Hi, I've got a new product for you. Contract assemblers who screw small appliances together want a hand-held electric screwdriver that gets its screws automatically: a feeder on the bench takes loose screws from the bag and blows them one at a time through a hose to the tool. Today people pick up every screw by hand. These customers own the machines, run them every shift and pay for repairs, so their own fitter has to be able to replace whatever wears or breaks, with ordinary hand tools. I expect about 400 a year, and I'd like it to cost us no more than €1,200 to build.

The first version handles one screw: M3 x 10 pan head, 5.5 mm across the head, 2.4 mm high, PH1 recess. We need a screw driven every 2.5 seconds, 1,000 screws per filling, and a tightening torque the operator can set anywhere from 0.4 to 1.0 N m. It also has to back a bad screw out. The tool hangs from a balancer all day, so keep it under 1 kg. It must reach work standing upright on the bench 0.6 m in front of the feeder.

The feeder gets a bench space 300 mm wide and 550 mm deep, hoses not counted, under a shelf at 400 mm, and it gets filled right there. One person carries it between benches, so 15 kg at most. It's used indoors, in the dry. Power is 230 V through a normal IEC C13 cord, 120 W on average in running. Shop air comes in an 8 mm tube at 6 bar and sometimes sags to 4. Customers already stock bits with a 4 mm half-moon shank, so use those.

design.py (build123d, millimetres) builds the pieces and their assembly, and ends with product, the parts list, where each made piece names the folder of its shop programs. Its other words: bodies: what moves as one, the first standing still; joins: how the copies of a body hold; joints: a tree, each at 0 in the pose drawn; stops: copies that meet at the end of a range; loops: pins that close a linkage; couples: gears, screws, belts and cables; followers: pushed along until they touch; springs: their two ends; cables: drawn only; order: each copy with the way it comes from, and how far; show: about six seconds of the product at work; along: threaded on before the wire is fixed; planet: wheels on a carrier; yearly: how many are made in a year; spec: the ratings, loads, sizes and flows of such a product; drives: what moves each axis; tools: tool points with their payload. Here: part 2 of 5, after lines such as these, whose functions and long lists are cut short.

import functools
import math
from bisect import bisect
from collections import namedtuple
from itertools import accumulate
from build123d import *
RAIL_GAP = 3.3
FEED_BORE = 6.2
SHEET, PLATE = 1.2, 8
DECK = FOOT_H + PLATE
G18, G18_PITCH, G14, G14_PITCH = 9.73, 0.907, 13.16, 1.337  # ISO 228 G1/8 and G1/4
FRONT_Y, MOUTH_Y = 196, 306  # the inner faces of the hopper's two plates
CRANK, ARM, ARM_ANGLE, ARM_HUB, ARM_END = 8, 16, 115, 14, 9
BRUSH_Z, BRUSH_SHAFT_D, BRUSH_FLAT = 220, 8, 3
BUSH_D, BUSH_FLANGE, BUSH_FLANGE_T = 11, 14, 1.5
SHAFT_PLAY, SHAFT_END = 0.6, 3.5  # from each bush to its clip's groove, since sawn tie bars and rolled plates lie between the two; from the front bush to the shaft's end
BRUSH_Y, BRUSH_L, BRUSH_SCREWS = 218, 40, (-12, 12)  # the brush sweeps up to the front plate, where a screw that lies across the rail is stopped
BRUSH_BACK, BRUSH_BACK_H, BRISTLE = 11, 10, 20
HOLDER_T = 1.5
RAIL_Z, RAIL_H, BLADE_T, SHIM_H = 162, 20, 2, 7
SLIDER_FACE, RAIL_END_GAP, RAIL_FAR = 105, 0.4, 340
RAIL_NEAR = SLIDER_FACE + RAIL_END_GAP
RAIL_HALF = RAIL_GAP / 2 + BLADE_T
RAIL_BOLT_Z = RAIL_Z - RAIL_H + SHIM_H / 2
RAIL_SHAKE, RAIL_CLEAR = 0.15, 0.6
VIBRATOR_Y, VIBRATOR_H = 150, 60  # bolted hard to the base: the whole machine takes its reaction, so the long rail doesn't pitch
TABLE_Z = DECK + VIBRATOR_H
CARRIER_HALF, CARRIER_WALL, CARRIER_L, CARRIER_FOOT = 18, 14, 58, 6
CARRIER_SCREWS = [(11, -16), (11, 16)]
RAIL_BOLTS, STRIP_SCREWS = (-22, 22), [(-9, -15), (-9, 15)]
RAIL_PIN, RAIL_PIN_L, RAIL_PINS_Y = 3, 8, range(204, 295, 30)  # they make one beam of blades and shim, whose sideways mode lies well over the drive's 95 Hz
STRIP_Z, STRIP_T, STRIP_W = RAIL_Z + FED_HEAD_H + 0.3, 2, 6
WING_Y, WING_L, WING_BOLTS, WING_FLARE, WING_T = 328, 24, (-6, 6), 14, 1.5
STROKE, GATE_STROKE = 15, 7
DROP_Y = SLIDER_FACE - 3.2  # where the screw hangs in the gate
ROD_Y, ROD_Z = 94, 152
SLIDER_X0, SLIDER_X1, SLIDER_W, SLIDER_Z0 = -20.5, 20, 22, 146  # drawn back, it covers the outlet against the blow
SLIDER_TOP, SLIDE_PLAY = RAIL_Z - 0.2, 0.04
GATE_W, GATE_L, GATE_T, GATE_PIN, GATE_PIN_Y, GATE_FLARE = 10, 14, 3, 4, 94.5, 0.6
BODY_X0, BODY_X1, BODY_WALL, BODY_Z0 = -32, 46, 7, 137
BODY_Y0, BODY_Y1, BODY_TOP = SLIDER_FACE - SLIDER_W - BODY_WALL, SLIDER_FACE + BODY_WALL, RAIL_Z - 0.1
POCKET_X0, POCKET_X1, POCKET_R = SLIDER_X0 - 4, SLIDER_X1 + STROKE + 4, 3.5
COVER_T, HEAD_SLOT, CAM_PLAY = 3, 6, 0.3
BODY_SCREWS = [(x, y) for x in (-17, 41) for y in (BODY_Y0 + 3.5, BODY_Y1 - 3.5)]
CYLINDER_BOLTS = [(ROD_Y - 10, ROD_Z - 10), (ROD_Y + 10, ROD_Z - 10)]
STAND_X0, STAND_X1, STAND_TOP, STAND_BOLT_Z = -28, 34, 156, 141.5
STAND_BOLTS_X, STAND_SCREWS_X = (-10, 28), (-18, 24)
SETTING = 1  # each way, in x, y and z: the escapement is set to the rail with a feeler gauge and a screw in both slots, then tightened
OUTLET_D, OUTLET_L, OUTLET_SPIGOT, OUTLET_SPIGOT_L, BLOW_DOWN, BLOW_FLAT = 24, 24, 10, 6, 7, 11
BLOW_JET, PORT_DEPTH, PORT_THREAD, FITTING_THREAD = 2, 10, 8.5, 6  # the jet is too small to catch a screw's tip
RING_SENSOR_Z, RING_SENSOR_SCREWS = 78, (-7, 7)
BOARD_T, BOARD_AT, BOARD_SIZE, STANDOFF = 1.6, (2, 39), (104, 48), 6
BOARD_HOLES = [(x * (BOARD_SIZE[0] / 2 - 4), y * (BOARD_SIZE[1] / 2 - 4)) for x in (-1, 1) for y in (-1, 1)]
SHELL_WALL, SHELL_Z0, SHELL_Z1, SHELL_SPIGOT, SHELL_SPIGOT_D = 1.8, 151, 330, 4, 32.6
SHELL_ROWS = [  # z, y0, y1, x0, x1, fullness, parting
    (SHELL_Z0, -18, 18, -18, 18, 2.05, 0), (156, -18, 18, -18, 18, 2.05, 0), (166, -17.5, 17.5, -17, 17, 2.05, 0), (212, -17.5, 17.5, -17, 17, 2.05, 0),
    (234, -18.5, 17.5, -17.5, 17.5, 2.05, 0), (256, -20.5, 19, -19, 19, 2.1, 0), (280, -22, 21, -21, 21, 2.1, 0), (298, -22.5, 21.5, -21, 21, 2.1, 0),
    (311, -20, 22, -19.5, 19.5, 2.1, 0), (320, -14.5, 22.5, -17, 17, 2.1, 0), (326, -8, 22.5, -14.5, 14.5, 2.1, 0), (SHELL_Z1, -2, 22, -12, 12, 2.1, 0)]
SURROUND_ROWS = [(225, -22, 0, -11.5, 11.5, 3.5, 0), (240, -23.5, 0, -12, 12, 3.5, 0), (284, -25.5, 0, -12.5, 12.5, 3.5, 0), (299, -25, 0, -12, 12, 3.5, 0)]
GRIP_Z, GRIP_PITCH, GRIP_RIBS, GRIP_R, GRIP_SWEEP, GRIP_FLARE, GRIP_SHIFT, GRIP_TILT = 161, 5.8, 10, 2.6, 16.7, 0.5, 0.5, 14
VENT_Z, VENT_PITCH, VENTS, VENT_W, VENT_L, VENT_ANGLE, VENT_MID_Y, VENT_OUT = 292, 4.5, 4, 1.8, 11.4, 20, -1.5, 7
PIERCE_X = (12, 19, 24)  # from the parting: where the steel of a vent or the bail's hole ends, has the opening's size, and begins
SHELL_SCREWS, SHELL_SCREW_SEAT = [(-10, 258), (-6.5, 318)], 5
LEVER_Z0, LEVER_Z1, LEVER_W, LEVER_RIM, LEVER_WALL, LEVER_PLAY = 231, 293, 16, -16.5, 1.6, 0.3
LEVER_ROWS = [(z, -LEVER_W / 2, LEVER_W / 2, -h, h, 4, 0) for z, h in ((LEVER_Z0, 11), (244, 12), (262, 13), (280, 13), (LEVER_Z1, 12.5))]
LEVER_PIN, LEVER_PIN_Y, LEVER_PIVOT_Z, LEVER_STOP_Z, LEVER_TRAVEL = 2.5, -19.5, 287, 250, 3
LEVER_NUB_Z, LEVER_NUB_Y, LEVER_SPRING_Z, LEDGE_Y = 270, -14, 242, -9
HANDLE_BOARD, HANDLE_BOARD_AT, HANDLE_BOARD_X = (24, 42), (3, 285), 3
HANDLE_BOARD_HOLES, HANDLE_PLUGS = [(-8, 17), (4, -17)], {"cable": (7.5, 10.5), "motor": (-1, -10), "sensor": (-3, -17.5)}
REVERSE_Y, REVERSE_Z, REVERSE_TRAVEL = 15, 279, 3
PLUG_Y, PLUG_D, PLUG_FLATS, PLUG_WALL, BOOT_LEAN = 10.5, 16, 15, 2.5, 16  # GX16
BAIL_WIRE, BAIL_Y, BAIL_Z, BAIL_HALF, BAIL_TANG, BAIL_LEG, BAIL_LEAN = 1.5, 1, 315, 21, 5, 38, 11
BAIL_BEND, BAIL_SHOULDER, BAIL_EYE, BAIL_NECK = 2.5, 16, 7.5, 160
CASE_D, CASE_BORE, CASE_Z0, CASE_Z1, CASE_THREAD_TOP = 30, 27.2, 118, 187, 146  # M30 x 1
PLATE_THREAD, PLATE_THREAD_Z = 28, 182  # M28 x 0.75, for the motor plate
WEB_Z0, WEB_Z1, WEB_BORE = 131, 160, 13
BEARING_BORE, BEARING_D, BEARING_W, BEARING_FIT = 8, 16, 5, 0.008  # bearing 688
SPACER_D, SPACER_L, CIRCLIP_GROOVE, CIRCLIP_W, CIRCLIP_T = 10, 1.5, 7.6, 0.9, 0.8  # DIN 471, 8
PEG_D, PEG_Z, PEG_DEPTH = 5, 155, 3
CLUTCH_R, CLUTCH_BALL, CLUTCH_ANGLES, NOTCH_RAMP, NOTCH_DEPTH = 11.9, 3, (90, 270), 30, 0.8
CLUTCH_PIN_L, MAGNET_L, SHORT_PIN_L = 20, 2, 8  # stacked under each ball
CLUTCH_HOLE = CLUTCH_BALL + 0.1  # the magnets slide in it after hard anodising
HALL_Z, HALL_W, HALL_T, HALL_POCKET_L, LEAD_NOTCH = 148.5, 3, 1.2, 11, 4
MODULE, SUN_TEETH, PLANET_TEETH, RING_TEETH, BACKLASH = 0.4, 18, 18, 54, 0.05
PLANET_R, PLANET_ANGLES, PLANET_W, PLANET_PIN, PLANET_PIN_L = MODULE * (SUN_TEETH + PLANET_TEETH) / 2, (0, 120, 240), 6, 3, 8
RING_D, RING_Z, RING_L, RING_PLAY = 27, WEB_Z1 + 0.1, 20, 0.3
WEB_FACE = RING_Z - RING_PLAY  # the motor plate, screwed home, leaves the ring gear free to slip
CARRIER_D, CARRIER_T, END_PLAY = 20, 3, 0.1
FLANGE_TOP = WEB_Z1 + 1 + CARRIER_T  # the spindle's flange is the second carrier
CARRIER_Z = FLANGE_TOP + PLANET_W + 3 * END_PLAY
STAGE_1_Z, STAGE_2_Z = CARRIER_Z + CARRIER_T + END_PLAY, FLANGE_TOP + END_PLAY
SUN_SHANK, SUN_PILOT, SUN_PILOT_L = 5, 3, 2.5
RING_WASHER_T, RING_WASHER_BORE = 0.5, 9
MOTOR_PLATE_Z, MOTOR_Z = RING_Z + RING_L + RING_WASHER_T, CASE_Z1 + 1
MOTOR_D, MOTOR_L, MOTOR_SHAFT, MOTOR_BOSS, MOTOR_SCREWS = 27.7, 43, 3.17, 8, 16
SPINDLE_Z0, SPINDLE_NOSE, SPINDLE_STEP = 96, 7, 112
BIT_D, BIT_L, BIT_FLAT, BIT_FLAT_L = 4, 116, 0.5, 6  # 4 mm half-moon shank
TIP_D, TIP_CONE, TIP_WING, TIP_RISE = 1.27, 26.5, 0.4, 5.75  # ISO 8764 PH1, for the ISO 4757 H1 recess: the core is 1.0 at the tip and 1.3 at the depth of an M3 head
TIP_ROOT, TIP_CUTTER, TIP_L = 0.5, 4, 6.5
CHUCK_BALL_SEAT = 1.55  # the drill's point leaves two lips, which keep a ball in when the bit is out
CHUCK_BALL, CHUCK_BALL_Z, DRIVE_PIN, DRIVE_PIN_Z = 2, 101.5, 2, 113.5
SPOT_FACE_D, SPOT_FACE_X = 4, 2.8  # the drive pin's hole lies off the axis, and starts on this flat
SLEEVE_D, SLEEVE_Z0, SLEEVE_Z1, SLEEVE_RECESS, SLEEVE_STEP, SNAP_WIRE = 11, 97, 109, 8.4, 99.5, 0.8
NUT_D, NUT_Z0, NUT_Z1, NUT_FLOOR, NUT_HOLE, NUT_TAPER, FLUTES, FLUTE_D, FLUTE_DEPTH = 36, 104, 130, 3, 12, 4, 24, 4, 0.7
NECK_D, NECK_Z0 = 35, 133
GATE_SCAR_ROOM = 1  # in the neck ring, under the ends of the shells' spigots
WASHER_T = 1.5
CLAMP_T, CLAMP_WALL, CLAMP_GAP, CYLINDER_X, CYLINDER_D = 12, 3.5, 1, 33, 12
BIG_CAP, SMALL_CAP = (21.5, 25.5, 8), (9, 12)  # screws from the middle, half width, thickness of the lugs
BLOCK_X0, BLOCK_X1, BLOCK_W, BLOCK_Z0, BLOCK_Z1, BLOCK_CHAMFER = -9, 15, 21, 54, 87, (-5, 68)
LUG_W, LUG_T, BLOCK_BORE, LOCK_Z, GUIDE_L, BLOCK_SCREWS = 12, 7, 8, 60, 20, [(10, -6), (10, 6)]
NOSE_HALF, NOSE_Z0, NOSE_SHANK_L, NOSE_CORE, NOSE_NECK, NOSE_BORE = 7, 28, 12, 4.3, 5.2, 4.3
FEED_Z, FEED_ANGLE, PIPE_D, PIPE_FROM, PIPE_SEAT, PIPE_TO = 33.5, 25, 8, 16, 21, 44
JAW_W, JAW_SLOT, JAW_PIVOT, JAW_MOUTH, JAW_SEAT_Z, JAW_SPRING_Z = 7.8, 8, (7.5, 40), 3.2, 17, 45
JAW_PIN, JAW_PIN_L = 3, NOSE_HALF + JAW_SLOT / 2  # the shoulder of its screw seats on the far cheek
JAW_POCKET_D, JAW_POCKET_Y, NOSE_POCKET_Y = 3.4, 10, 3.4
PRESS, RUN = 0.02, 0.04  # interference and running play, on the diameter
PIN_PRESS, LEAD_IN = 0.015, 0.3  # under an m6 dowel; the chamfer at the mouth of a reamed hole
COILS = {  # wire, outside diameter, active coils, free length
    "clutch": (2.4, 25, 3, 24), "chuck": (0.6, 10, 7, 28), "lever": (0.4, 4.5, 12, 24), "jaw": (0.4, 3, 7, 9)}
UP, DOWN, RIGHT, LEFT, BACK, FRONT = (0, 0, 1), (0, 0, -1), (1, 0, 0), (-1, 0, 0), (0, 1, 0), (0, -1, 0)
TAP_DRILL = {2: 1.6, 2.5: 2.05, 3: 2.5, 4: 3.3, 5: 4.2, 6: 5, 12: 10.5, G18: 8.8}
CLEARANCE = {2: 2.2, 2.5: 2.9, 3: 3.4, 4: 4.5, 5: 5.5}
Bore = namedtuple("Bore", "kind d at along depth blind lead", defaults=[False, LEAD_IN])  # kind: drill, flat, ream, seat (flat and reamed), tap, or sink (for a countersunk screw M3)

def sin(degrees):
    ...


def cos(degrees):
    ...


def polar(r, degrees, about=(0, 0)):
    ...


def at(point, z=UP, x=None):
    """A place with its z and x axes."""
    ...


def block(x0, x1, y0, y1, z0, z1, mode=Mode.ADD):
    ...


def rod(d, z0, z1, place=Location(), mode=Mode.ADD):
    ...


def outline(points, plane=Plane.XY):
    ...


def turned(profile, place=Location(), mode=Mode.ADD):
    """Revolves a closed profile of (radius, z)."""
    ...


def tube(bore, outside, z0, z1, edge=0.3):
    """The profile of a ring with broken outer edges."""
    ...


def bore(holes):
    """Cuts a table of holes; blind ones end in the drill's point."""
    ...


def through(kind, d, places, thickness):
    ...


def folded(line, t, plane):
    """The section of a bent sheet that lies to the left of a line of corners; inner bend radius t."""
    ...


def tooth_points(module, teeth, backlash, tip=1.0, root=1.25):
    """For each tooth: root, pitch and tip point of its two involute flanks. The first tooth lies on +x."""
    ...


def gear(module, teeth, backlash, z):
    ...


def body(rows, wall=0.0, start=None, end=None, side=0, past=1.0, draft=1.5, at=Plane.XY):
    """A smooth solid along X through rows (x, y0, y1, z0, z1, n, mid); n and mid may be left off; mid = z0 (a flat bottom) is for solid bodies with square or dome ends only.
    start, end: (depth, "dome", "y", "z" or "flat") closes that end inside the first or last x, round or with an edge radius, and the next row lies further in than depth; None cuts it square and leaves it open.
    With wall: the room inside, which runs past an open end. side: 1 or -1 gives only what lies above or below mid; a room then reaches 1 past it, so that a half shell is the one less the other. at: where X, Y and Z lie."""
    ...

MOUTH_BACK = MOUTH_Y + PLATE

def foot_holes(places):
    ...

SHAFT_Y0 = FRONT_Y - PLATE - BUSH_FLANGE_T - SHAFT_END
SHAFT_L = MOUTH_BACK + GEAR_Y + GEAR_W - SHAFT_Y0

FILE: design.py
CLIP_GROOVE, CLIP_T, CLIP_W = 7, 0.9, 1  # DIN 6799, 7
SHAFT_CLIPS = (FRONT_Y - PLATE - BUSH_FLANGE_T - SHAFT_PLAY - CLIP_W - SHAFT_Y0, MOUTH_BACK + BUSH_FLANGE_T + SHAFT_PLAY - SHAFT_Y0)
SHAFT_FLAT = (BRUSH_Y - BRUSH_L / 2 - 1 - SHAFT_Y0, BRUSH_Y + BRUSH_L / 2 + 1 - SHAFT_Y0)
SHAFT_KEY_ANGLE, SHAFT_KEY, SHAFT_KEY_L = ARM_ANGLE - 180, 3.5, 9  # the flat under the arm's set screw
BRUSH_SHAFT = tube(0, BRUSH_SHAFT_D - RUN, 0, SHAFT_L, 0.5)
SHAFT_HOLES = [Bore("tap", 3, (BRUSH_FLAT, 0, BRUSH_Y + y - SHAFT_Y0), LEFT, BRUSH_FLAT + BRUSH_SHAFT_D / 2) for y in BRUSH_SCREWS]


def make_brush_shaft(holes=SHAFT_HOLES):
    """Along z from its front end; the holder's flat looks to +x."""
    with BuildPart() as shaft:
        turned(BRUSH_SHAFT)
        for z in SHAFT_CLIPS:
            turned([(CLIP_GROOVE / 2, z), (5, z), (5, z + CLIP_W), (CLIP_GROOVE / 2, z + CLIP_W)], mode=Mode.SUBTRACT)
        block(BRUSH_FLAT, 5, -5, 5, *SHAFT_FLAT, Mode.SUBTRACT)
        with Locations(Rot(0, 0, -SHAFT_KEY_ANGLE)):
            block(SHAFT_KEY, 5, -5, 5, SHAFT_L - SHAFT_KEY_L, SHAFT_L, Mode.SUBTRACT)
        bore(holes)
    return shaft.part


BRUSH_TOP = STRIP_Z + BRISTLE + BRUSH_BACK_H - BRUSH_Z  # the top of the brush's back, from the shaft
BRUSH_BOLT_Z = BRUSH_TOP - BRUSH_BACK_H / 2
HOLDER_LINE = [(-5, BRUSH_FLAT), (BRUSH_BACK / 2 + 1.5, BRUSH_FLAT), (BRUSH_BACK / 2 + 1.5, BRUSH_TOP - BRUSH_BACK_H - 1)]


def make_brush_holder():
    with BuildPart() as holder:
        extrude(folded(HOLDER_LINE, HOLDER_T, Plane.XZ), BRUSH_L / 2, both=True)
        for y in BRUSH_SCREWS:
            rod(CLEARANCE[3], BRUSH_FLAT, BRUSH_FLAT + HOLDER_T, Pos(0, y), Mode.SUBTRACT)
        with BuildSketch(Plane.YZ):
            with Locations(*[(y, BRUSH_BOLT_Z) for y in BRUSH_SCREWS]):
                SlotOverall(7, CLEARANCE[3], rotation=90)  # sets the bristles' height
        extrude(amount=BRUSH_BACK, mode=Mode.SUBTRACT)
    return holder.part


# ---------------------------------------------------------------- rail
RAIL_HOLES = [(y - RAIL_NEAR, SHIM_H / 2) for y in (*[VIBRATOR_Y + y for y in RAIL_BOLTS], *[WING_Y + y for y in WING_BOLTS])]
RAIL_PIN_HOLES = [(y - RAIL_NEAR, SHIM_H / 2) for y in RAIL_PINS_Y]
SHIM_HOLES = [*through("drill", 3.1, RAIL_HOLES, RAIL_GAP), *through("drill", RAIL_PIN, RAIL_PIN_HOLES, RAIL_GAP)]
BLADE_HOLES = through("drill", RAIL_PIN, RAIL_PIN_HOLES, BLADE_T)


def make_rail_blade(holes=BLADE_HOLES):
    with BuildPart() as blade:
        with BuildSketch():
            Rectangle(RAIL_FAR - RAIL_NEAR, RAIL_H, align=Align.MIN)
            with Locations(*RAIL_HOLES):
                Circle(CLEARANCE[3] / 2, mode=Mode.SUBTRACT)
        extrude(amount=BLADE_T)
        bore(holes)
    return blade.part


def make_rail_shim(holes=SHIM_HOLES):
    with BuildPart() as shim:
        with BuildSketch():
            Rectangle(RAIL_FAR - RAIL_NEAR, SHIM_H, align=Align.MIN)
        extrude(amount=RAIL_GAP)
        bore(holes)
    return shim.part


WING_LINE = [polar(WING_FLARE, 45, (RAIL_HALF, RAIL_H)), (RAIL_HALF, RAIL_H), (RAIL_HALF, 0)]


def make_catch_wing():
    with BuildPart() as wing:
        extrude(folded(WING_LINE, WING_T, Plane.XZ), WING_L / 2, both=True)
        for y in WING_BOLTS:
            rod(CLEARANCE[3], 0, 6, at((0, y, SHIM_H / 2), RIGHT), Mode.SUBTRACT)
    return wing.part


CARRIER_H, CARRIER_LEDGE = STRIP_Z - TABLE_Z, RAIL_Z - RAIL_H - TABLE_Z
CARRIER_HOLES = [*through("drill", CLEARANCE[4], CARRIER_SCREWS, CARRIER_FOOT), *[Bore("tap", 3, (x, y, CARRIER_H), DOWN, 7, True) for x, y in STRIP_SCREWS],
                 *[Bore("tap", 3, (-CARRIER_WALL, y, RAIL_BOLT_Z - TABLE_Z), RIGHT, CARRIER_WALL - RAIL_HALF) for y in RAIL_BOLTS]]
CARRIER_SECTION = [(-CARRIER_HALF, 0), (CARRIER_HALF, 0), (CARRIER_HALF, CARRIER_FOOT), (RAIL_HALF, CARRIER_FOOT), (RAIL_HALF, CARRIER_LEDGE), (-RAIL_HALF, CARRIER_LEDGE),
                   (-RAIL_HALF, CARRIER_H), (-CARRIER_WALL, CARRIER_H), (-CARRIER_WALL, CARRIER_FOOT), (-CARRIER_HALF, CARRIER_FOOT)]


def make_rail_carrier(holes=CARRIER_HOLES):
    """Both blades stand on its ledge, which sets their height and pitch under the strip."""
    with BuildPart() as carrier:
        extrude(outline(CARRIER_SECTION, Plane.XZ), CARRIER_L / 2, both=True)
        bore(holes)
    return carrier.part


def make_hold_down_strip():
    end, half = CARRIER_L / 2 - 3, STRIP_W / 2
    near, far = RAIL_NEAR + RAIL_CLEAR - VIBRATOR_Y, FRONT_Y - PLATE - RAIL_CLEAR - VIBRATOR_Y
    with BuildPart() as strip:
        with BuildSketch():
            Polygon((-half, near), (half, near), (half, far), (-half, far), (-half, end), (-CARRIER_WALL, end), (-CARRIER_WALL, -end), (-half, -end), align=None)
            with Locations(*STRIP_SCREWS):
                Circle(CLEARANCE[3] / 2, mode=Mode.SUBTRACT)
        extrude(amount=STRIP_T)
    return strip.part


# ---------------------------------------------------------------- escapement (body, slider, gate and cover: x and y as in the cabinet, z from each one's underside)
BODY_H, SLIDER_H = BODY_TOP - BODY_Z0, SLIDER_TOP - SLIDER_Z0 - SLIDE_PLAY
BODY_HOLES = [
    *[Bore("tap", 3, (x, y, BODY_H), DOWN, 7, True) for x, y in BODY_SCREWS], Bore("drill", FEED_BORE, (STROKE, DROP_Y, 0), UP, SLIDER_Z0 - BODY_Z0),
    Bore("flat", OUTLET_SPIGOT, (STROKE, DROP_Y, 0), UP, OUTLET_SPIGOT_L + 0.2, True),
    Bore("drill", 9, (BODY_X0, ROD_Y, ROD_Z - BODY_Z0), RIGHT, POCKET_X0 - BODY_X0), *[Bore("tap", 3, (BODY_X0, y, z - BODY_Z0), RIGHT, 9, True) for y, z in CYLINDER_BOLTS],
    Bore("tap", 4, (BODY_X1, ROD_Y, ROD_Z - BODY_Z0), LEFT, BODY_X1 - POCKET_X1), Bore("tap", 3, (STROKE, BODY_Y1, OUTLET_SPIGOT_L / 2), FRONT, BODY_Y1 - DROP_Y),
    *[Bore("tap", 4, (x, BODY_Y0, STAND_BOLT_Z - BODY_Z0), BACK, 10, True) for x in STAND_BOLTS_X]]


def make_escapement_body(holes=BODY_HOLES):
    with BuildPart() as body:
        block(BODY_X0, BODY_X1, BODY_Y0, BODY_Y1, 0, BODY_H)
        with BuildSketch(Plane.XY.offset(SLIDER_Z0 - BODY_Z0)):
            with Locations(((POCKET_X0 + POCKET_X1) / 2, SLIDER_FACE - SLIDER_W / 2)):
                RectangleRounded(POCKET_X1 - POCKET_X0, SLIDER_W + 2 * SLIDE_PLAY, POCKET_R)
        extrude(amount=BODY_H, mode=Mode.SUBTRACT)
        with BuildSketch(Plane.XY.offset(RAIL_Z - RAIL_H - RAIL_CLEAR - BODY_Z0)):  # the rail's end stands free in this notch
            with Locations((0, SLIDER_FACE - POCKET_R)):
                RectangleRounded(2 * (RAIL_HALF + RAIL_CLEAR), 20, POCKET_R, align=(Align.CENTER, Align.MIN))
        extrude(amount=BODY_H, mode=Mode.SUBTRACT)
        bore(holes)
    return body.part


SLIDER_HOLES = [Bore("tap", 4, (SLIDER_X0, ROD_Y, ROD_Z - SLIDER_Z0 - SLIDE_PLAY), RIGHT, 8, True)]


def fork_slot(width):
    """Open toward the rail; the screw hangs in its round end."""
    with Locations((0, DROP_Y + 5)):
        SlotCenterToCenter(10, width, rotation=90, mode=Mode.SUBTRACT)


def make_slider(holes=SLIDER_HOLES):
    with BuildPart() as slider:
        with BuildSketch():
            with Locations((SLIDER_X0, SLIDER_FACE - SLIDER_W)):
                Rectangle(SLIDER_X1 - SLIDER_X0, SLIDER_W, align=Align.MIN)
            fork_slot(FEED_BORE + 0.2)
        extrude(amount=SLIDER_H)
        block(-GATE_W / 2 - 0.12, GATE_W / 2 + 0.12, 0, BODY_Y1, SLIDER_H - GATE_T, SLIDER_H, Mode.SUBTRACT)
        bore(holes)
    return slider.part


GATE_HOLES = through("ream", GATE_PIN - PIN_PRESS, [(0, GATE_PIN_Y)], GATE_T)


def make_gate(holes=GATE_HOLES):
    with BuildPart() as gate:
        with BuildSketch():
            with Locations((0, SLIDER_FACE - GATE_L / 2)):
                RectangleRounded(GATE_W, GATE_L, 0.5)
            fork_slot(RAIL_GAP)
            with Locations((0, SLIDER_FACE)):  # leads the screw's shank in
                Trapezoid(RAIL_GAP + 2 * GATE_FLARE, 2 * GATE_FLARE, math.degrees(math.atan(2)), rotation=180, align=(Align.CENTER, Align.MIN), mode=Mode.SUBTRACT)
        extrude(amount=GATE_T)
        bore(holes)
    return gate.part


def make_escapement_cover():
    with BuildPart() as cover:
        with BuildSketch():
            with Locations(((BODY_X0 + BODY_X1) / 2, (BODY_Y0 + BODY_Y1) / 2)):
                RectangleRounded(BODY_X1 - BODY_X0, BODY_Y1 - BODY_Y0, 2)
            with Locations((STROKE / 2, DROP_Y)):  # guides the screw's head
                SlotCenterToCenter(STROKE, HEAD_SLOT, mode=Mode.SUBTRACT)
            with Locations((0, DROP_Y)):
                RectangleRounded(2 * (RAIL_HALF + RAIL_CLEAR), 20, 1.5, align=(Align.CENTER, Align.MIN), mode=Mode.SUBTRACT)
            with Locations((STROKE / 2, GATE_PIN_Y - GATE_STROKE / 2)):  # draws the gate back
                SlotCenterToCenter(math.hypot(STROKE, GATE_STROKE) + 1, GATE_PIN + CAM_PLAY, rotation=-math.degrees(math.atan2(GATE_STROKE, STROKE)), mode=Mode.SUBTRACT)
            with Locations(*BODY_SCREWS):
                Circle(CLEARANCE[3] / 2, mode=Mode.SUBTRACT)
        extrude(amount=COVER_T)
    return cover.part


OUTLET = [(FEED_BORE / 2, OUTLET_SPIGOT_L), (OUTLET_SPIGOT / 2 - 0.5, OUTLET_SPIGOT_L), ((OUTLET_SPIGOT - RUN) / 2, OUTLET_SPIGOT_L - 0.5), ((OUTLET_SPIGOT - RUN) / 2, 0), (OUTLET_D / 2, 0),
          (OUTLET_D / 2, 0.5 - OUTLET_L), (OUTLET_D / 2 - 0.5, -OUTLET_L), (G18 / 2, -OUTLET_L), (G18 / 2, PORT_THREAD - OUTLET_L),
          (TAP_DRILL[G18] / 2, PORT_THREAD - OUTLET_L), (TAP_DRILL[G18] / 2, PORT_DEPTH - OUTLET_L), (FEED_BORE / 2, PORT_DEPTH - OUTLET_L)]  # G1/8 for the feed hose's fitting
OUTLET_HOLES = [Bore("tap", 5, (BLOW_FLAT, 0, -BLOW_DOWN), LEFT, 4.6, True), Bore("drill", BLOW_JET, (BLOW_FLAT, 0, -BLOW_DOWN), LEFT, BLOW_FLAT - 1)]
OUTLET_RING_L = PORT_DEPTH - FITTING_THREAD - END_PLAY
OUTLET_RING = tube(FEED_BORE, TAP_DRILL[G18] - 0.1, 0, OUTLET_RING_L)


def make_outlet(holes=OUTLET_HOLES):
    """The breech of the blow pipe. It needs no seal: the hose is open at the jaws, and the spigot's play is about 2% of the hose's section."""
    with BuildPart() as outlet:
        turned(OUTLET)
        block(BLOW_FLAT, OUTLET_D, -OUTLET_D, OUTLET_D, -OUTLET_L, 0, Mode.SUBTRACT)  # seat of the throttle's seal
        bore(holes)
    return outlet.part


def make_outlet_ring():
    """Fills the thread's run-out over the fitting, where a screw's tip would catch."""
    with BuildPart() as ring:
        turned(OUTLET_RING)
    return ring.part


STAND_HOLES = [*foot_holes(STAND_SCREWS_X), *through("drill", 4 + 2 * SETTING, [(x, STAND_BOLT_Z) for x in STAND_BOLTS_X], PLATE),
               *through("drill", CLEARANCE[3], [(STROKE + x, RING_SENSOR_Z) for x in RING_SENSOR_SCREWS], PLATE)]


def make_escapement_stand(holes=STAND_HOLES):
    with BuildPart() as stand:
        with BuildSketch():
            with Locations(((STAND_X0 + STAND_X1) / 2, (DECK + STAND_TOP) / 2)):
                RectangleRounded(STAND_X1 - STAND_X0, STAND_TOP - DECK, 2)
        extrude(amount=PLATE)
        bore(holes)
    return stand.part


# ---------------------------------------------------------------- boards
def bare_board(size, holes, d):
    with BuildPart() as board:
        with BuildSketch():
            Rectangle(*size)
            with Locations(*holes):
                Circle(d / 2, mode=Mode.SUBTRACT)
        extrude(amount=BOARD_T)
    return board.part


def make_controller_board():
    return bare_board(BOARD_SIZE, BOARD_HOLES, 3.2)


def make_handle_board():
    return bare_board(HANDLE_BOARD, [(-y, z) for y, z in HANDLE_BOARD_HOLES], 2.7)


# ---------------------------------------------------------------- driver: shells, lever and bail. Side 1 is the shell at -x, side -1 the one at +x.
SHELL_FRAME = Plane((0, 0, 0), x_dir=UP, z_dir=LEFT)
LEVER_FRAME = Plane((0, LEVER_RIM, 0), x_dir=UP, z_dir=FRONT)
LEVER_ENDS = dict(start=(LEVER_W / 2, "z"), end=(LEVER_W / 2, "z"))
SPIGOT_Z = SHELL_Z0 - SHELL_SPIGOT
DRAFT, SHUT_OFF = 1, 3


def peg(d, x0, x1, y, z, side):
    """A drafted round boss or core pin across the parting: d at x0, thinner at x1; both count outward."""
    way = math.copysign(1, x1 - x0)
    return Solid.make_cone(d / 2, d / 2 - abs(x1 - x0) * sin(DRAFT), abs(x1 - x0), Plane((-side * x0, y, z), z_dir=(-side * way, 0, 0)))


def half_ring(profile, side, y=0):
    """Half a turn of a (radius, z) profile about the tool's axis."""
    return Pos(0, y) * Solid.revolve(Face(Wire.make_polygon([(0, side * r, z) for r, z in profile])), 180, Axis.Z)


def drafted_end(z, side):
    return Pos(0, 0, z) * Rot(0, -side * DRAFT, 0) * Solid.make_box(60, 60, 10, Plane((-30, -25, 0)))


@functools.cache
def shell_skin(side):
    """The outer body of one shell, with the raised surround of the lever and the spigot that the neck ring holds."""
    skin = body(SHELL_ROWS, side=side, at=SHELL_FRAME, draft=DRAFT).cut(drafted_end(SHELL_Z1 - 0.02, side))
    surround = body(SURROUND_ROWS, start=(11, "y"), end=(11, "y"), side=side, at=SHELL_FRAME, draft=DRAFT)
    skin = skin.fuse(surround, half_ring([(0, SPIGOT_Z), (SHELL_SPIGOT_D / 2, SPIGOT_Z), (SHELL_SPIGOT_D / 2, SHELL_Z0 - 0.3), (SHELL_SPIGOT_D / 2 + 0.3, SHELL_Z0), (0, SHELL_Z0)], side))
    for s in (-1, 1):  # the grip's grooves fall from front and back toward the sides
        places = [Pos(0, s * GRIP_SHIFT, GRIP_Z + k * GRIP_PITCH) * Rot(s * GRIP_TILT, 0, 90 - 90 * s) for k in range(GRIP_RIBS)]
        skin = skin.cut(*[place * Rot(0, 0, 3) * Solid.make_torus(GRIP_SWEEP + GRIP_R + GRIP_FLARE * (k == 0), GRIP_R, major_angle=174) for k, place in enumerate(places)])
    return skin


def piercing(shape, sizes, y, z, side, turn=0):
    """An opening in the wall. Its steel passes from the cavity into the core, so its sides lean by the shut-off angle."""
    plane = lambda x: Plane((-side * x, y, z), x_dir=(0, cos(turn), sin(turn)), z_dir=(-side, 0, 0))
    return Solid.make_loft([(plane(x) * shape(*[size + 2 * (x - PIERCE_X[1]) * sin(SHUT_OFF) for size in sizes])).wire() for x in PIERCE_X])


def shell_outside(side):
    """What the cavity's steel forms: vents, screw wells and the bail's hole."""
    cuts = [piercing(SlotOverall, (VENT_L, VENT_W), VENT_MID_Y + way * VENT_OUT, VENT_Z + k * VENT_PITCH, side, way * VENT_ANGLE) for k in range(VENTS) for way in (-1, 1)]
    cuts.append(piercing(lambda d: Circle(d / 2), (BAIL_WIRE + 1,), BAIL_Y, BAIL_Z, side))
    if side > 0:
        cuts += [peg(6.4, 24, SHELL_SCREW_SEAT, y, z, side) for y, z in SHELL_SCREWS]
    return cuts


def shell_ribs(side):
    """What stands in the shell's room: the shoulder that carries the spigot, seats of gear case and motor, the peg that takes the torque, bosses, the lever spring's ledge."""
    seat = lambda d, z, t: half_ring([(d / 2, z + 0.1), (20, z - 0.1), (20, z + t + 0.1), (d / 2, z + t - 0.1)], side)
    notch = Solid.make_box(LEAD_NOTCH, 20, SHELL_Z1, Plane((-LEAD_NOTCH / 2, 5, 0)))  # for the clutch sensor's lead
    ribs = [seat(CASE_D + 0.06, SHELL_Z0 - 0.5, 2.6), seat(CASE_D + 0.06, CASE_Z1 - 8, 1.5).cut(notch), seat(MOTOR_D + 0.1, MOTOR_Z + 27, 1.5).cut(notch),
            peg(PEG_D, 16.5, CASE_D / 2 - PEG_DEPTH + 0.4, 0, PEG_Z, side),
            Solid.make_loft([Wire.make_polygon([(-side * x, LEDGE_Y + y, LEVER_SPRING_Z + z) for y, z in ((-g, -4 - g), (1.6 + g, -4 - g), (1.6 + g, 4 + g), (-g, 4 + g))]) for x, g in ((0, 0), (18, 0.25))])]
    ribs += [peg(LEVER_PIN + 4, 16, 7, LEVER_PIN_Y, z, side) for z in (LEVER_PIVOT_Z, LEVER_STOP_Z)]
    ribs += [peg(9 if side > 0 else 6.4, 20, 0, y, z, side) for y, z in SHELL_SCREWS]
    if side < 0:
        ribs += [peg(5.4, 22, HANDLE_BOARD_X + BOARD_T, HANDLE_BOARD_AT[0] + y, HANDLE_BOARD_AT[1] + z, side) for y, z in HANDLE_BOARD_HOLES]
    return ribs


def shell_openings(side):
    """What the core forms besides the room: the lever's window, pin and screw holes, the seats of socket and reversing switch, the neck's bore."""
    place = Plane((0, -13, (LEVER_Z0 + LEVER_Z1) / 2), x_dir=UP, z_dir=(side * sin(2 * DRAFT), -1, 0))
    cuts = [Solid.extrude((place * SlotOverall(LEVER_Z1 - LEVER_Z0 + 2 * LEVER_PLAY + 1.6, LEVER_W + 2 * LEVER_PLAY)).face(), (0, -20, 0)),
            Solid.make_cylinder(PLUG_D / 2 + 0.03, 8, Plane((0, PLUG_Y, SHELL_Z1 - 5), x_dir=(side, 0, 0), z_dir=UP)) & Solid.make_box(PLUG_FLATS + 0.06, 60, SHELL_Z1 + 5, Plane((-PLUG_FLATS / 2 - 0.03, -30, 0))),
            Solid.make_cylinder(PLUG_D / 2 + 1.7, GX16[1], Plane((0, PLUG_Y, SHELL_Z1 - PLUG_WALL - GX16[1]), x_dir=(side, 0, 0), z_dir=UP)),
            Solid.make_cylinder(CASE_D / 2 + 0.1, 6, Plane((0, 0, SPIGOT_Z - 1.7), x_dir=(side, 0, 0), z_dir=UP)),
            Solid.make_box(4.4, 10, 4.4 + REVERSE_TRAVEL, Plane((-2.2, REVERSE_Y + 2, REVERSE_Z - 2.2 - REVERSE_TRAVEL / 2)))]
    cuts += [Solid.make_cylinder(LEVER_PIN / 2 + 0.02, 4.2, Plane((-side * 6, LEVER_PIN_Y, z), z_dir=(-side, 0, 0))) for z in (LEVER_PIVOT_Z, LEVER_STOP_Z)]
    cuts += [peg(3.4, -1, SHELL_SCREW_SEAT + 0.5, y, z, side) if side > 0 else peg(2.45, -1, 9.5, y, z, side) for y, z in SHELL_SCREWS]
    if side < 0:
        cuts += [peg(1.9, HANDLE_BOARD_X, HANDLE_BOARD_X + 8, HANDLE_BOARD_AT[0] + y, HANDLE_BOARD_AT[1] + z, side) for y, z in HANDLE_BOARD_HOLES]
    return cuts


@functools.cache
def shell_room(side):
    rows = [(SHELL_Z0 + 0.2, *SHELL_ROWS[0][1:]), *SHELL_ROWS[1:-2], (SHELL_Z1 - PLUG_WALL, -6.5, 22.5, -13.8, 13.8, 2.1, 0)]
    return body(rows, SHELL_WALL, side=side, past=0, at=SHELL_FRAME, draft=DRAFT).cut(*shell_ribs(side), drafted_end(SHELL_Z1 - PLUG_WALL - 0.02, side))


def shell(side):
    skin, room, openings, outside = shell_skin(side), shell_room(side), shell_openings(side), shell_outside(side)
    with BuildPart() as half:
        add(skin)
        add(room, mode=Mode.SUBTRACT)
        add(openings, mode=Mode.SUBTRACT)
        add(outside, mode=Mode.SUBTRACT)
    return half.part


def make_left_shell():
    return shell(1)


def make_right_shell():
    return shell(-1)


LEVER_SPRING_Y = -25
LEVER_HOLES = [Bore("drill", LEVER_PIN + 0.1, (LEVER_W / 2, LEVER_PIN_Y, LEVER_PIVOT_Z), LEFT, LEVER_W),
               Bore("drill", LEVER_PIN + LEVER_TRAVEL, (LEVER_W / 2, LEVER_PIN_Y - LEVER_TRAVEL / 2, LEVER_STOP_Z), LEFT, LEVER_W)]


def lever_studs():
    """The nub that works the switch, and the spring's seat and peg."""
    stud = lambda d, y0, y1, z: Solid.make_cone(d / 2, d / 2 - (y1 - y0) * sin(DRAFT), y1 - y0, Plane((0, y0, z), z_dir=BACK))
    return [stud(2.8, -28.5, LEVER_NUB_Y, LEVER_NUB_Z), stud(5, -27.5, LEVER_SPRING_Y, LEVER_SPRING_Z), stud(3, LEVER_SPRING_Y - 1, -18, LEVER_SPRING_Z)]


def make_lever(holes=LEVER_HOLES):
    with BuildPart() as lever:
        add(body(LEVER_ROWS, side=1, at=LEVER_FRAME, **LEVER_ENDS))
        add(body(LEVER_ROWS, LEVER_WALL, side=1, at=LEVER_FRAME, **LEVER_ENDS), mode=Mode.SUBTRACT)
        add(lever_studs())
        bore(holes)
    return lever.part


BAIL_NECK_X = (BAIL_EYE + BAIL_BEND) * sin(180 - BAIL_NECK)
BAIL_HALF_RUN = [(BAIL_TANG, -90, BAIL_BEND), (BAIL_LEG, -90, BAIL_SHOULDER), (BAIL_HALF - BAIL_SHOULDER - BAIL_NECK_X, BAIL_NECK, BAIL_BEND)]  # straight, turn, radius
BAIL_RUN = [*BAIL_HALF_RUN, (0, -2 * BAIL_NECK, BAIL_EYE), (0, BAIL_NECK, BAIL_BEND), (BAIL_HALF_RUN[2][0], -90, BAIL_SHOULDER), (BAIL_LEG, -90, BAIL_BEND)]
BAIL_START = (BAIL_TANG + BAIL_BEND - BAIL_HALF, 0, 0)


def make_bail():
    with BuildPart() as bail:
        with BuildLine() as path:
            point, way = Vector(BAIL_START), Vector(LEFT)
            for straight, turn, radius in BAIL_RUN:
                if straight:
                    point = Line(point, point + way * straight) @ 1
                arc = JernArc(point, way, radius, turn)
                point, way = arc @ 1, arc % 1
            Line(point, point + way * BAIL_TANG)
        with BuildSketch(Plane(BAIL_START, z_dir=LEFT)):
            Circle(BAIL_WIRE / 2)
        sweep(path=path.line)
    return bail.part

# ---------------------------------------------------------------- driver: gearing, clutch and chuck (z from the bit's tip)
# Gears, clutch balls, pins and washers run in molybdenum grease, which also keeps the loose balls in their holes at assembly.
# Each bearing is tight on one ring only, so none is pressed through its balls: the lower one in the case, the upper one on the spindle.
LOWER_SEAT_R, UPPER_SEAT_R = (BEARING_D - BEARING_FIT) / 2, (BEARING_D + BEARING_FIT) / 2
CASE = [(CASE_BORE / 2, CASE_Z0), (CASE_D / 2 - 0.7, CASE_Z0), (CASE_D / 2, CASE_Z0 + 0.7), (CASE_D / 2, CASE_Z1), (PLATE_THREAD / 2, CASE_Z1), (PLATE_THREAD / 2, PLATE_THREAD_Z), (CASE_BORE / 2, PLATE_THREAD_Z), (CASE_BORE / 2, WEB_FACE),
        (BEARING_D / 2 + 0.3, WEB_FACE), (UPPER_SEAT_R, WEB_FACE - 0.3), (UPPER_SEAT_R, WEB_Z1 - BEARING_W), (WEB_BORE / 2, WEB_Z1 - BEARING_W), (WEB_BORE / 2, WEB_Z0 + BEARING_W),
        (LOWER_SEAT_R, WEB_Z0 + BEARING_W), (LOWER_SEAT_R, WEB_Z0 + 0.3), (BEARING_D / 2 + 0.3, WEB_Z0), (CASE_BORE / 2, WEB_Z0)]
CASE_HOLES = [*[Bore("ream", CLUTCH_HOLE, (*polar(CLUTCH_R, a), WEB_Z0), UP, WEB_FACE - WEB_Z0, lead=0) for a in CLUTCH_ANGLES],
              *[Bore("flat", PEG_D, (s * CASE_D / 2, 0, PEG_Z), (-s, 0, 0), PEG_DEPTH, True) for s in (-1, 1)]]
HALL_Y = CASE_D / 2 - HALL_T
HALL_POCKET = [(0, HALL_Y, z) for z in (HALL_Z - 0.5, HALL_Z - 0.5 + HALL_POCKET_L - LEAD_NOTCH)]  # the middles of its round ends; the lead leaves it above the shells' shoulder


def make_gear_case(holes=CASE_HOLES):
    with BuildPart() as case:
        turned(CASE)
        with BuildSketch(Plane(Vector(HALL_POCKET[0]).add(HALL_POCKET[1]) / 2, x_dir=UP, z_dir=BACK)):
            SlotOverall(HALL_POCKET_L, LEAD_NOTCH)
        extrude(amount=HALL_T, mode=Mode.SUBTRACT)
        bore(holes)
    return case.part


NECK_RING = [(CASE_D / 2, NECK_Z0), (NECK_D / 2 - 0.5, NECK_Z0), (NECK_D / 2, NECK_Z0 + 0.5), (NECK_D / 2, SHELL_Z0), (SHELL_SPIGOT_D / 2 + 0.35, SHELL_Z0),
             (SHELL_SPIGOT_D / 2 + 0.05, SHELL_Z0 - 0.4), (SHELL_SPIGOT_D / 2 + 0.05, SPIGOT_Z - GATE_SCAR_ROOM), (CASE_D / 2 + 0.2, SPIGOT_Z - GATE_SCAR_ROOM),
             (CASE_D / 2 + 0.2, CASE_THREAD_TOP - 3), (CASE_D / 2, CASE_THREAD_TOP - 3)]


def make_neck_ring():
    """Screws up the gear case against the shells' shoulder and holds the two together; the ends of their spigots, which bear the gates' scars, stand free."""
    with BuildPart() as ring:
        turned(NECK_RING)
    return ring.part


NUT_THREAD_Z = NUT_Z0 + 10
TORQUE_NUT = [(NUT_HOLE / 2, NUT_Z0), (NUT_D / 2 - NUT_TAPER, NUT_Z0), (NUT_D / 2, NUT_Z0 + NUT_TAPER), (NUT_D / 2, NUT_Z1 - 0.5), (NUT_D / 2 - 0.5, NUT_Z1), (CASE_D / 2, NUT_Z1),
              (CASE_D / 2, NUT_THREAD_Z), (CASE_D / 2 - 0.55, NUT_THREAD_Z), (CASE_D / 2 - 0.55, NUT_Z0 + NUT_FLOOR + 2), (12.8, NUT_Z0 + NUT_FLOOR + 2), (12.8, NUT_Z0 + NUT_FLOOR), (NUT_HOLE / 2, NUT_Z0 + NUT_FLOOR)]
FLUTE_R, FLUTE_TOP = NUT_D / 2 + FLUTE_D / 2 - FLUTE_DEPTH, NUT_Z1 - 8


def make_torque_nut():
    with BuildPart() as nut:
        turned(TORQUE_NUT)
        with PolarLocations(FLUTE_R, FLUTES):
            rod(FLUTE_D, NUT_Z0, FLUTE_TOP, mode=Mode.SUBTRACT)
    return nut.part


PLATE_PILOT_R, PLATE_RELIEF = (CASE_BORE - RUN) / 2, (27, CASE_Z1 - 1.2)  # diameter and start of the thread's relief
MOTOR_PLATE = [(MOTOR_BOSS / 2 + 0.02, MOTOR_PLATE_Z), (PLATE_PILOT_R - 0.3, MOTOR_PLATE_Z), (PLATE_PILOT_R, MOTOR_PLATE_Z + 0.3), (PLATE_PILOT_R, PLATE_THREAD_Z + 0.2), (PLATE_THREAD / 2, PLATE_THREAD_Z + 0.6),
               (PLATE_THREAD / 2, PLATE_RELIEF[1]), (PLATE_RELIEF[0] / 2, PLATE_RELIEF[1]), (PLATE_RELIEF[0] / 2, CASE_Z1), (CASE_D / 2 - 0.2, CASE_Z1), (CASE_D / 2 - 0.2, MOTOR_Z), (MOTOR_BOSS / 2 + 0.02, MOTOR_Z)]
MOTOR_SCREW_Z = MOTOR_PLATE_Z + 2.1  # the heads stand 0.4 out, and keep the ring washer from turning
MOTOR_PLATE_HOLES = [Bore(kind, d, (0, s * MOTOR_SCREWS / 2, MOTOR_PLATE_Z), UP, z - MOTOR_PLATE_Z, kind == "flat") for kind, d, z in (("drill", CLEARANCE[2.5], MOTOR_Z), ("flat", 5, MOTOR_SCREW_Z)) for s in (-1, 1)]


def make_motor_plate(holes=MOTOR_PLATE_HOLES):
    """Unscrews with the motor on it, to change that or to grease the gears."""
    with BuildPart() as plate:
        turned(MOTOR_PLATE)
        bore(holes)
    return plate.part


def make_ring_washer():
    """Takes the clutch spring's thrust, while the ring gear slips."""
    with BuildPart() as washer:
        with BuildSketch():
            Circle(RING_D / 2)
            Circle(RING_WASHER_BORE / 2, mode=Mode.SUBTRACT)
            with GridLocations(0, MOTOR_SCREWS, 1, 2):
                Circle(2.4, mode=Mode.SUBTRACT)
        extrude(amount=RING_WASHER_T)
    return washer.part


RING_BLANK = tube(0, RING_D, 0, RING_L)
RING_OUTLINE = [tuple(Vector(p).rotate(Axis.Z, 180 / RING_TEETH))[:2] for tooth in tooth_points(MODULE, RING_TEETH, -BACKLASH, tip=1.25, root=0.85) for p in tooth]


NOTCH_HALF = NOTCH_DEPTH / math.tan(math.radians(NOTCH_RAMP))


def make_ring_gear():
    """Only the two sprung balls on the flanks of its notches hold it: at the set torque it rides over them, and has half a turn to stop in."""
    with BuildPart() as ring:
        turned(RING_BLANK)
        extrude(outline(RING_OUTLINE), RING_L, dir=UP, mode=Mode.SUBTRACT)
        extrude(outline([(-NOTCH_HALF, 0), (NOTCH_HALF, 0), (0, NOTCH_DEPTH)], Plane.XZ), RING_D, both=True, mode=Mode.SUBTRACT)
    return ring.part


PLANET_BORE, PINION_SEAT = PLANET_PIN + 0.05, MOTOR_SHAFT - PRESS


def wheel_blank(teeth, hole):
    """The teeth's ends and both mouths of the bore are chamfered, so that the wheel finds its mesh and its pin."""
    r = hole / 2
    return [(r + LEAD_IN, 0), *tube(hole, MODULE * (teeth + 2), 0, PLANET_W, 0.4)[1:-1], (r + LEAD_IN, PLANET_W), (r, PLANET_W - LEAD_IN), (r, LEAD_IN)]


def small_wheel(teeth, hole):
    with BuildPart() as wheel:
        extrude(gear(MODULE, teeth, BACKLASH, 0), PLANET_W, dir=UP)
        turned(wheel_blank(teeth, hole), mode=Mode.INTERSECT)
    return wheel.part


def make_planet():
    return small_wheel(PLANET_TEETH, PLANET_BORE)


def make_motor_pinion():
    return small_wheel(SUN_TEETH, PINION_SEAT)


SUN_TOP = CARRIER_Z - STAGE_2_Z
SUN_CORE = [(0, -SUN_PILOT_L), (SUN_PILOT / 2 - 0.3, -SUN_PILOT_L), ((SUN_PILOT - RUN) / 2, 0.3 - SUN_PILOT_L), ((SUN_PILOT - RUN) / 2, 0), ((SUN_SHANK + PRESS) / 2, 0),
            ((SUN_SHANK + PRESS) / 2, SUN_TOP + CARRIER_T - 0.5), (SUN_SHANK / 2 - 0.3, SUN_TOP + CARRIER_T - 0.2), (0, SUN_TOP + CARRIER_T - 0.2)]


def make_second_sun():
    """Its shank is pressed into the first carrier; its pilot runs in the spindle."""
    with BuildPart() as sun:
        turned(SUN_CORE)
        extrude(gear(MODULE, SUN_TEETH, BACKLASH, 0), SUN_TOP, dir=UP)
    return sun.part


def planet_pin_holes(top):
    return [Bore("ream", PLANET_PIN - PIN_PRESS, (*polar(PLANET_R, a), top), DOWN, CARRIER_T) for a in PLANET_ANGLES]


FIRST_CARRIER, FIRST_CARRIER_HOLES = tube(SUN_SHANK, CARRIER_D, 0, CARRIER_T), planet_pin_holes(CARRIER_T)


def make_first_carrier(holes=FIRST_CARRIER_HOLES):
    with BuildPart() as carrier:
        turned(FIRST_CARRIER)
        bore(holes)
    return carrier.part


CIRCLIP_Z, SNAP_Z = WEB_Z0 - SPACER_L - CIRCLIP_T, SLEEVE_STEP - SNAP_WIRE / 2
SPINDLE_ROUNDS = [(BEARING_BORE - BEARING_FIT, SPINDLE_STEP, WEB_Z1 - BEARING_W), (BEARING_BORE + BEARING_FIT, WEB_Z1 - BEARING_W, WEB_Z1)]  # g5, and m5 under the upper bearing
SPINDLE = [(0, SPINDLE_Z0), (SPINDLE_NOSE / 2 - 0.4, SPINDLE_Z0), ((SPINDLE_NOSE - RUN) / 2, SPINDLE_Z0 + 0.4), ((SPINDLE_NOSE - RUN) / 2, SPINDLE_STEP), *[(d / 2, z) for d, *ends in SPINDLE_ROUNDS for z in ends],
           (SPACER_D / 2, WEB_Z1), (SPACER_D / 2, FLANGE_TOP - CARRIER_T), (CARRIER_D / 2, FLANGE_TOP - CARRIER_T), (CARRIER_D / 2, FLANGE_TOP - 0.3), (CARRIER_D / 2 - 0.3, FLANGE_TOP), (0, FLANGE_TOP)]
SPINDLE_GROOVES = [(CIRCLIP_GROOVE, CIRCLIP_Z + CIRCLIP_T - CIRCLIP_W, CIRCLIP_W), (SPINDLE_NOSE - SNAP_WIRE, SNAP_Z - 0.5, 1)]  # diameter, z, width
DRIVE_PIN_Y = BIT_FLAT + DRIVE_PIN / 2 + 0.03
SPINDLE_HOLES = [Bore("seat", BIT_D, (0, 0, SPINDLE_Z0), UP, BIT_L - SPINDLE_Z0, True), Bore("ream", SUN_PILOT, (0, 0, FLANGE_TOP), DOWN, SUN_PILOT_L + 0.5, True), *planet_pin_holes(FLANGE_TOP),
                 *[Bore("drill", CHUCK_BALL + 0.1, (*polar(SPINDLE_NOSE / 2, a), CHUCK_BALL_Z), (*polar(-1, a), 0), CHUCK_BALL_SEAT, True) for a in PLANET_ANGLES],
                 Bore("ream", DRIVE_PIN - PIN_PRESS, (SPOT_FACE_X, DRIVE_PIN_Y, DRIVE_PIN_Z), LEFT, SPOT_FACE_X + BEARING_BORE / 2),
                 Bore("flat", SPOT_FACE_D, (BEARING_BORE / 2, DRIVE_PIN_Y, DRIVE_PIN_Z), LEFT, BEARING_BORE / 2 - SPOT_FACE_X, True)]


def make_spindle(holes=SPINDLE_HOLES):
    with BuildPart() as spindle:
        turned(SPINDLE)
        for d, z, w in SPINDLE_GROOVES:
            turned([(d / 2, z), (5, z), (5, z + w), (d / 2, z + w)], mode=Mode.SUBTRACT)
        bore(holes)
    return spindle.part


SPINDLE_SPACER = tube(BEARING_BORE + RUN, SPACER_D, 0, SPACER_L, 0.1)


def make_spindle_spacer():
    """Leads the operator's push from the circlip into the bearing's inner ring alone."""
    with BuildPart() as spacer:
        turned(SPINDLE_SPACER)
    return spacer.part


CHUCK_SLEEVE = [(SLEEVE_RECESS / 2, SLEEVE_Z0), (SLEEVE_D / 2 - 0.5, SLEEVE_Z0), (SLEEVE_D / 2, SLEEVE_Z0 + 0.5), (SLEEVE_D / 2, SLEEVE_Z1), (SPINDLE_NOSE / 2, SLEEVE_Z1), (SPINDLE_NOSE / 2, SLEEVE_STEP), (SLEEVE_RECESS / 2, SLEEVE_STEP)]


def make_chuck_sleeve():
    with BuildPart() as sleeve:
        turned(CHUCK_SLEEVE)
    return sleeve.part


def make_thrust_washer():
    with BuildPart() as washer:
        with BuildSketch():
            Circle(CASE_BORE / 2 - 0.2)
            Circle(8, mode=Mode.SUBTRACT)
        extrude(amount=WASHER_T)
    return washer.part


BIT_R = (BIT_D - RUN) / 2
BIT = [(0, 0), (TIP_D / 2, 0), (BIT_R, (BIT_R - TIP_D / 2) / math.tan(math.radians(TIP_CONE))), (BIT_R, BIT_L - 0.4), (BIT_R - 0.4, BIT_L), (0, BIT_L)]
BIT_GROOVE = (3, CHUCK_BALL_Z - 1, 2)  # diameter, z, width
FLUTE_PLACES = [Rot(0, 0, a) * Pos(TIP_WING / 2, TIP_WING / 2) * Location((0, 0, 0), (-1, 1, 0), TIP_RISE) for a in range(0, 360, 90)]  # z along the root, x and y along the two flanks


def make_bit():
    with BuildPart() as flute:
        with BuildSketch(Plane.XZ):
            with Locations((TIP_CUTTER / 2, 0)):
                SlotCenterToCenter(2 * TIP_L, TIP_CUTTER, rotation=90)
        extrude(amount=-BIT_D)
        fillet(flute.edges().group_by(Axis.Y)[0], TIP_ROOT)
    with BuildPart() as bit:
        turned(BIT)
        d, z, w = BIT_GROOVE
        turned([(d / 2, z), (BIT_D, z), (BIT_D, z + w), (d / 2, z + w)], mode=Mode.SUBTRACT)
        block(-BIT_D, BIT_D, BIT_FLAT, BIT_D, BIT_L - BIT_FLAT_L, BIT_L, Mode.SUBTRACT)
        with Locations(*FLUTE_PLACES):
            add(flute.part, mode=Mode.SUBTRACT)
    return bit.part


def coil(name, length):
    wire, outside = COILS[name][:2]
    with BuildPart() as spring:
        with BuildSketch():
            Circle(outside / 2)
            Circle(outside / 2 - wire, mode=Mode.SUBTRACT)
        extrude(amount=length)
    return spring.part


BALL_Z = RING_Z + NOTCH_DEPTH - CLUTCH_BALL / 2 / cos(NOTCH_RAMP)
SHORT_PIN_Z = BALL_Z - CLUTCH_BALL / 2 - SHORT_PIN_L
CLUTCH_PIN_Z = SHORT_PIN_Z - MAGNET_L - CLUTCH_PIN_L
FITTED = {"clutch": CLUTCH_PIN_Z - WASHER_T - NUT_Z0 - NUT_FLOOR, "chuck": CIRCLIP_Z - SLEEVE_Z1, "lever": LEDGE_Y - LEVER_SPRING_Y, "jaw": JAW_POCKET_Y - NOSE_POCKET_Y - 0.35}


def make_clutch_spring():
    return coil("clutch", FITTED["clutch"])


def make_chuck_spring():
    return coil("chuck", FITTED["chuck"])


def make_lever_spring():
    return coil("lever", FITTED["lever"])


def make_jaw_spring():
    return coil("jaw", FITTED["jaw"])


# ---------------------------------------------------------------- clamp and nose
CLAMP_HOLES = [*[Bore("tap", 4, (0, s * BIG_CAP[0], CLAMP_T / 2), RIGHT, BIG_CAP[2] + 1) for s in (-1, 1)],  # through the lugs and the fillets behind them
               *[Bore("tap", 3, (CYLINDER_X, s * SMALL_CAP[0], CLAMP_T / 2), LEFT, 7, True) for s in (-1, 1)]]


def make_clamp(holes=CLAMP_HOLES):
    with BuildPart() as clamp:
        with BuildSketch() as plan:
            Circle(NECK_D / 2 + CLAMP_WALL)
            Rectangle(2 * BIG_CAP[2], 2 * BIG_CAP[1])
            Rectangle(CYLINDER_X, 2 * SMALL_CAP[1], align=(Align.MIN, Align.CENTER))
            split(bisect_by=Plane.YZ)
            fillet([v for v in plan.vertices() if v.X > 1 and abs(math.hypot(v.X, v.Y) - NECK_D / 2 - CLAMP_WALL) < 0.01 and abs(v.Y) > 1], 3.5)
            Circle(NECK_D / 2, mode=Mode.SUBTRACT)
            with Locations((CYLINDER_X, 0)):
                Circle(CYLINDER_D / 2, mode=Mode.SUBTRACT)
        extrude(amount=CLAMP_T)
        bore(holes)
    return clamp.part


DRIVER_CAP_SEAT, CYLINDER_CAP_SEAT = BIG_CAP[2] + 4, CYLINDER_D / 2 + 3
DRIVER_CAP_HOLES = [Bore("drill", CLEARANCE[4], (DRIVER_CAP_SEAT, s * BIG_CAP[0], CLAMP_T / 2), LEFT, DRIVER_CAP_SEAT) for s in (-1, 1)]
CYLINDER_CAP_HOLES = [Bore("drill", CLEARANCE[3], (CYLINDER_CAP_SEAT, s * SMALL_CAP[0], CLAMP_T / 2), LEFT, CYLINDER_CAP_SEAT) for s in (-1, 1)]


def make_driver_cap(holes=DRIVER_CAP_HOLES):
    with BuildPart() as cap:
        with BuildSketch() as plan:
            Circle(NECK_D / 2 + 3)
            Rectangle(2 * DRIVER_CAP_SEAT, 2 * BIG_CAP[1])
            split(bisect_by=Plane.YZ.offset(CLAMP_GAP))
            fillet([v for v in plan.vertices() if abs(math.hypot(v.X, v.Y) - NECK_D / 2 - 3) < 0.01 and abs(v.Y) > 1], 3.5)
            Circle(NECK_D / 2, mode=Mode.SUBTRACT)
        extrude(amount=CLAMP_T)
        bore(holes)
    return cap.part


def make_cylinder_cap(holes=CYLINDER_CAP_HOLES):
    with BuildPart() as cap:
        block(CLAMP_GAP, CYLINDER_CAP_SEAT, -SMALL_CAP[1], SMALL_CAP[1], 0, CLAMP_T)
        rod(CYLINDER_D, 0, CLAMP_T, mode=Mode.SUBTRACT)
        bore(holes)
    return cap.part


BLOCK_HOLES = [Bore("ream", BLOCK_BORE, (0, 0, BLOCK_Z1), DOWN, BLOCK_Z1 - BLOCK_Z0), Bore("drill", CLEARANCE[4], (CYLINDER_X, 0, BLOCK_Z0 + LUG_T), DOWN, LUG_T),
               *[Bore("tap", 2.5, (x, y, BLOCK_Z1), DOWN, 6, True) for x, y in BLOCK_SCREWS], Bore("tap", 4, (0, -BLOCK_W / 2, LOCK_Z), BACK, BLOCK_W / 2)]


def make_nose_block(holes=BLOCK_HOLES):
    with BuildPart() as nose:
        extrude(outline([(BLOCK_CHAMFER[0], BLOCK_Z0), (BLOCK_X1, BLOCK_Z0), (BLOCK_X1, BLOCK_Z1), (BLOCK_X0, BLOCK_Z1), (BLOCK_X0, BLOCK_CHAMFER[1])], Plane.XZ), BLOCK_W / 2, both=True)
        with BuildSketch(Plane.XY.offset(BLOCK_Z0)):
            with Locations(((BLOCK_X1 + CYLINDER_X) / 2, 0)):
                SlotCenterToCenter(CYLINDER_X - BLOCK_X1, LUG_W)
        extrude(amount=LUG_T)
        fillet([e for e in nose.edges().filter_by(Axis.Z) if abs(e.center().X - BLOCK_X1) < 0.01 and abs(abs(e.center().Y) - LUG_W / 2) < 0.01], 3.5)
        bore(holes)
    return nose.part


def make_nose_plate():
    with BuildPart() as plate:
        with BuildSketch():
            with Locations(((BLOCK_X0 + BLOCK_X1) / 2, 0)):
                RectangleRounded(BLOCK_X1 - BLOCK_X0, BLOCK_W, 1)
            Circle(BIT_D / 2 + 0.5, mode=Mode.SUBTRACT)
            with Locations(*BLOCK_SCREWS):
                Circle(CLEARANCE[2.5] / 2, mode=Mode.SUBTRACT)
        extrude(amount=SHEET)
    return plate.part


GUIDE_SLEEVE = tube(BIT_D, BLOCK_BORE + PRESS, 0, GUIDE_L, 0.4)


def make_guide_sleeve():
    with BuildPart() as sleeve:
        turned(GUIDE_SLEEVE)
    return sleeve.part


FEED_WAY = Vector(-sin(FEED_ANGLE), 0, cos(FEED_ANGLE))


def on_feed(s, out=0):
    """A point s up the feed bore from where it meets the bit's, and out from its axis."""
    return Vector(0, 0, FEED_Z) + FEED_WAY * s + Vector(-cos(FEED_ANGLE), 0, -sin(FEED_ANGLE)) * out


NOSE_HOLES = [Bore("drill", NOSE_BORE, (0, 0, BLOCK_Z0 + NOSE_SHANK_L), DOWN, BLOCK_Z0 + NOSE_SHANK_L - NOSE_Z0), Bore("drill", FEED_BORE, (0, 0, NOSE_Z0), UP, FEED_Z - NOSE_Z0 + 1, True),
              Bore("flat", FEED_BORE, on_feed(PIPE_SEAT), -FEED_WAY, PIPE_SEAT, True), Bore("seat", PIPE_D, on_feed(PIPE_SEAT), -FEED_WAY, PIPE_SEAT - PIPE_FROM, True),
              *[Bore("drill", JAW_PIN + 0.1, (-NOSE_HALF, s * JAW_PIVOT[0], JAW_PIVOT[1]), RIGHT, NOSE_HALF) for s in (-1, 1)],
              *[Bore("tap", 2, (NOSE_HALF, s * JAW_PIVOT[0], JAW_PIVOT[1]), LEFT, NOSE_HALF) for s in (-1, 1)],
              *[Bore("flat", JAW_POCKET_D, (0, s * NOSE_CORE, JAW_SPRING_Z), (0, -s, 0), NOSE_CORE - NOSE_POCKET_Y, True) for s in (-1, 1)]]
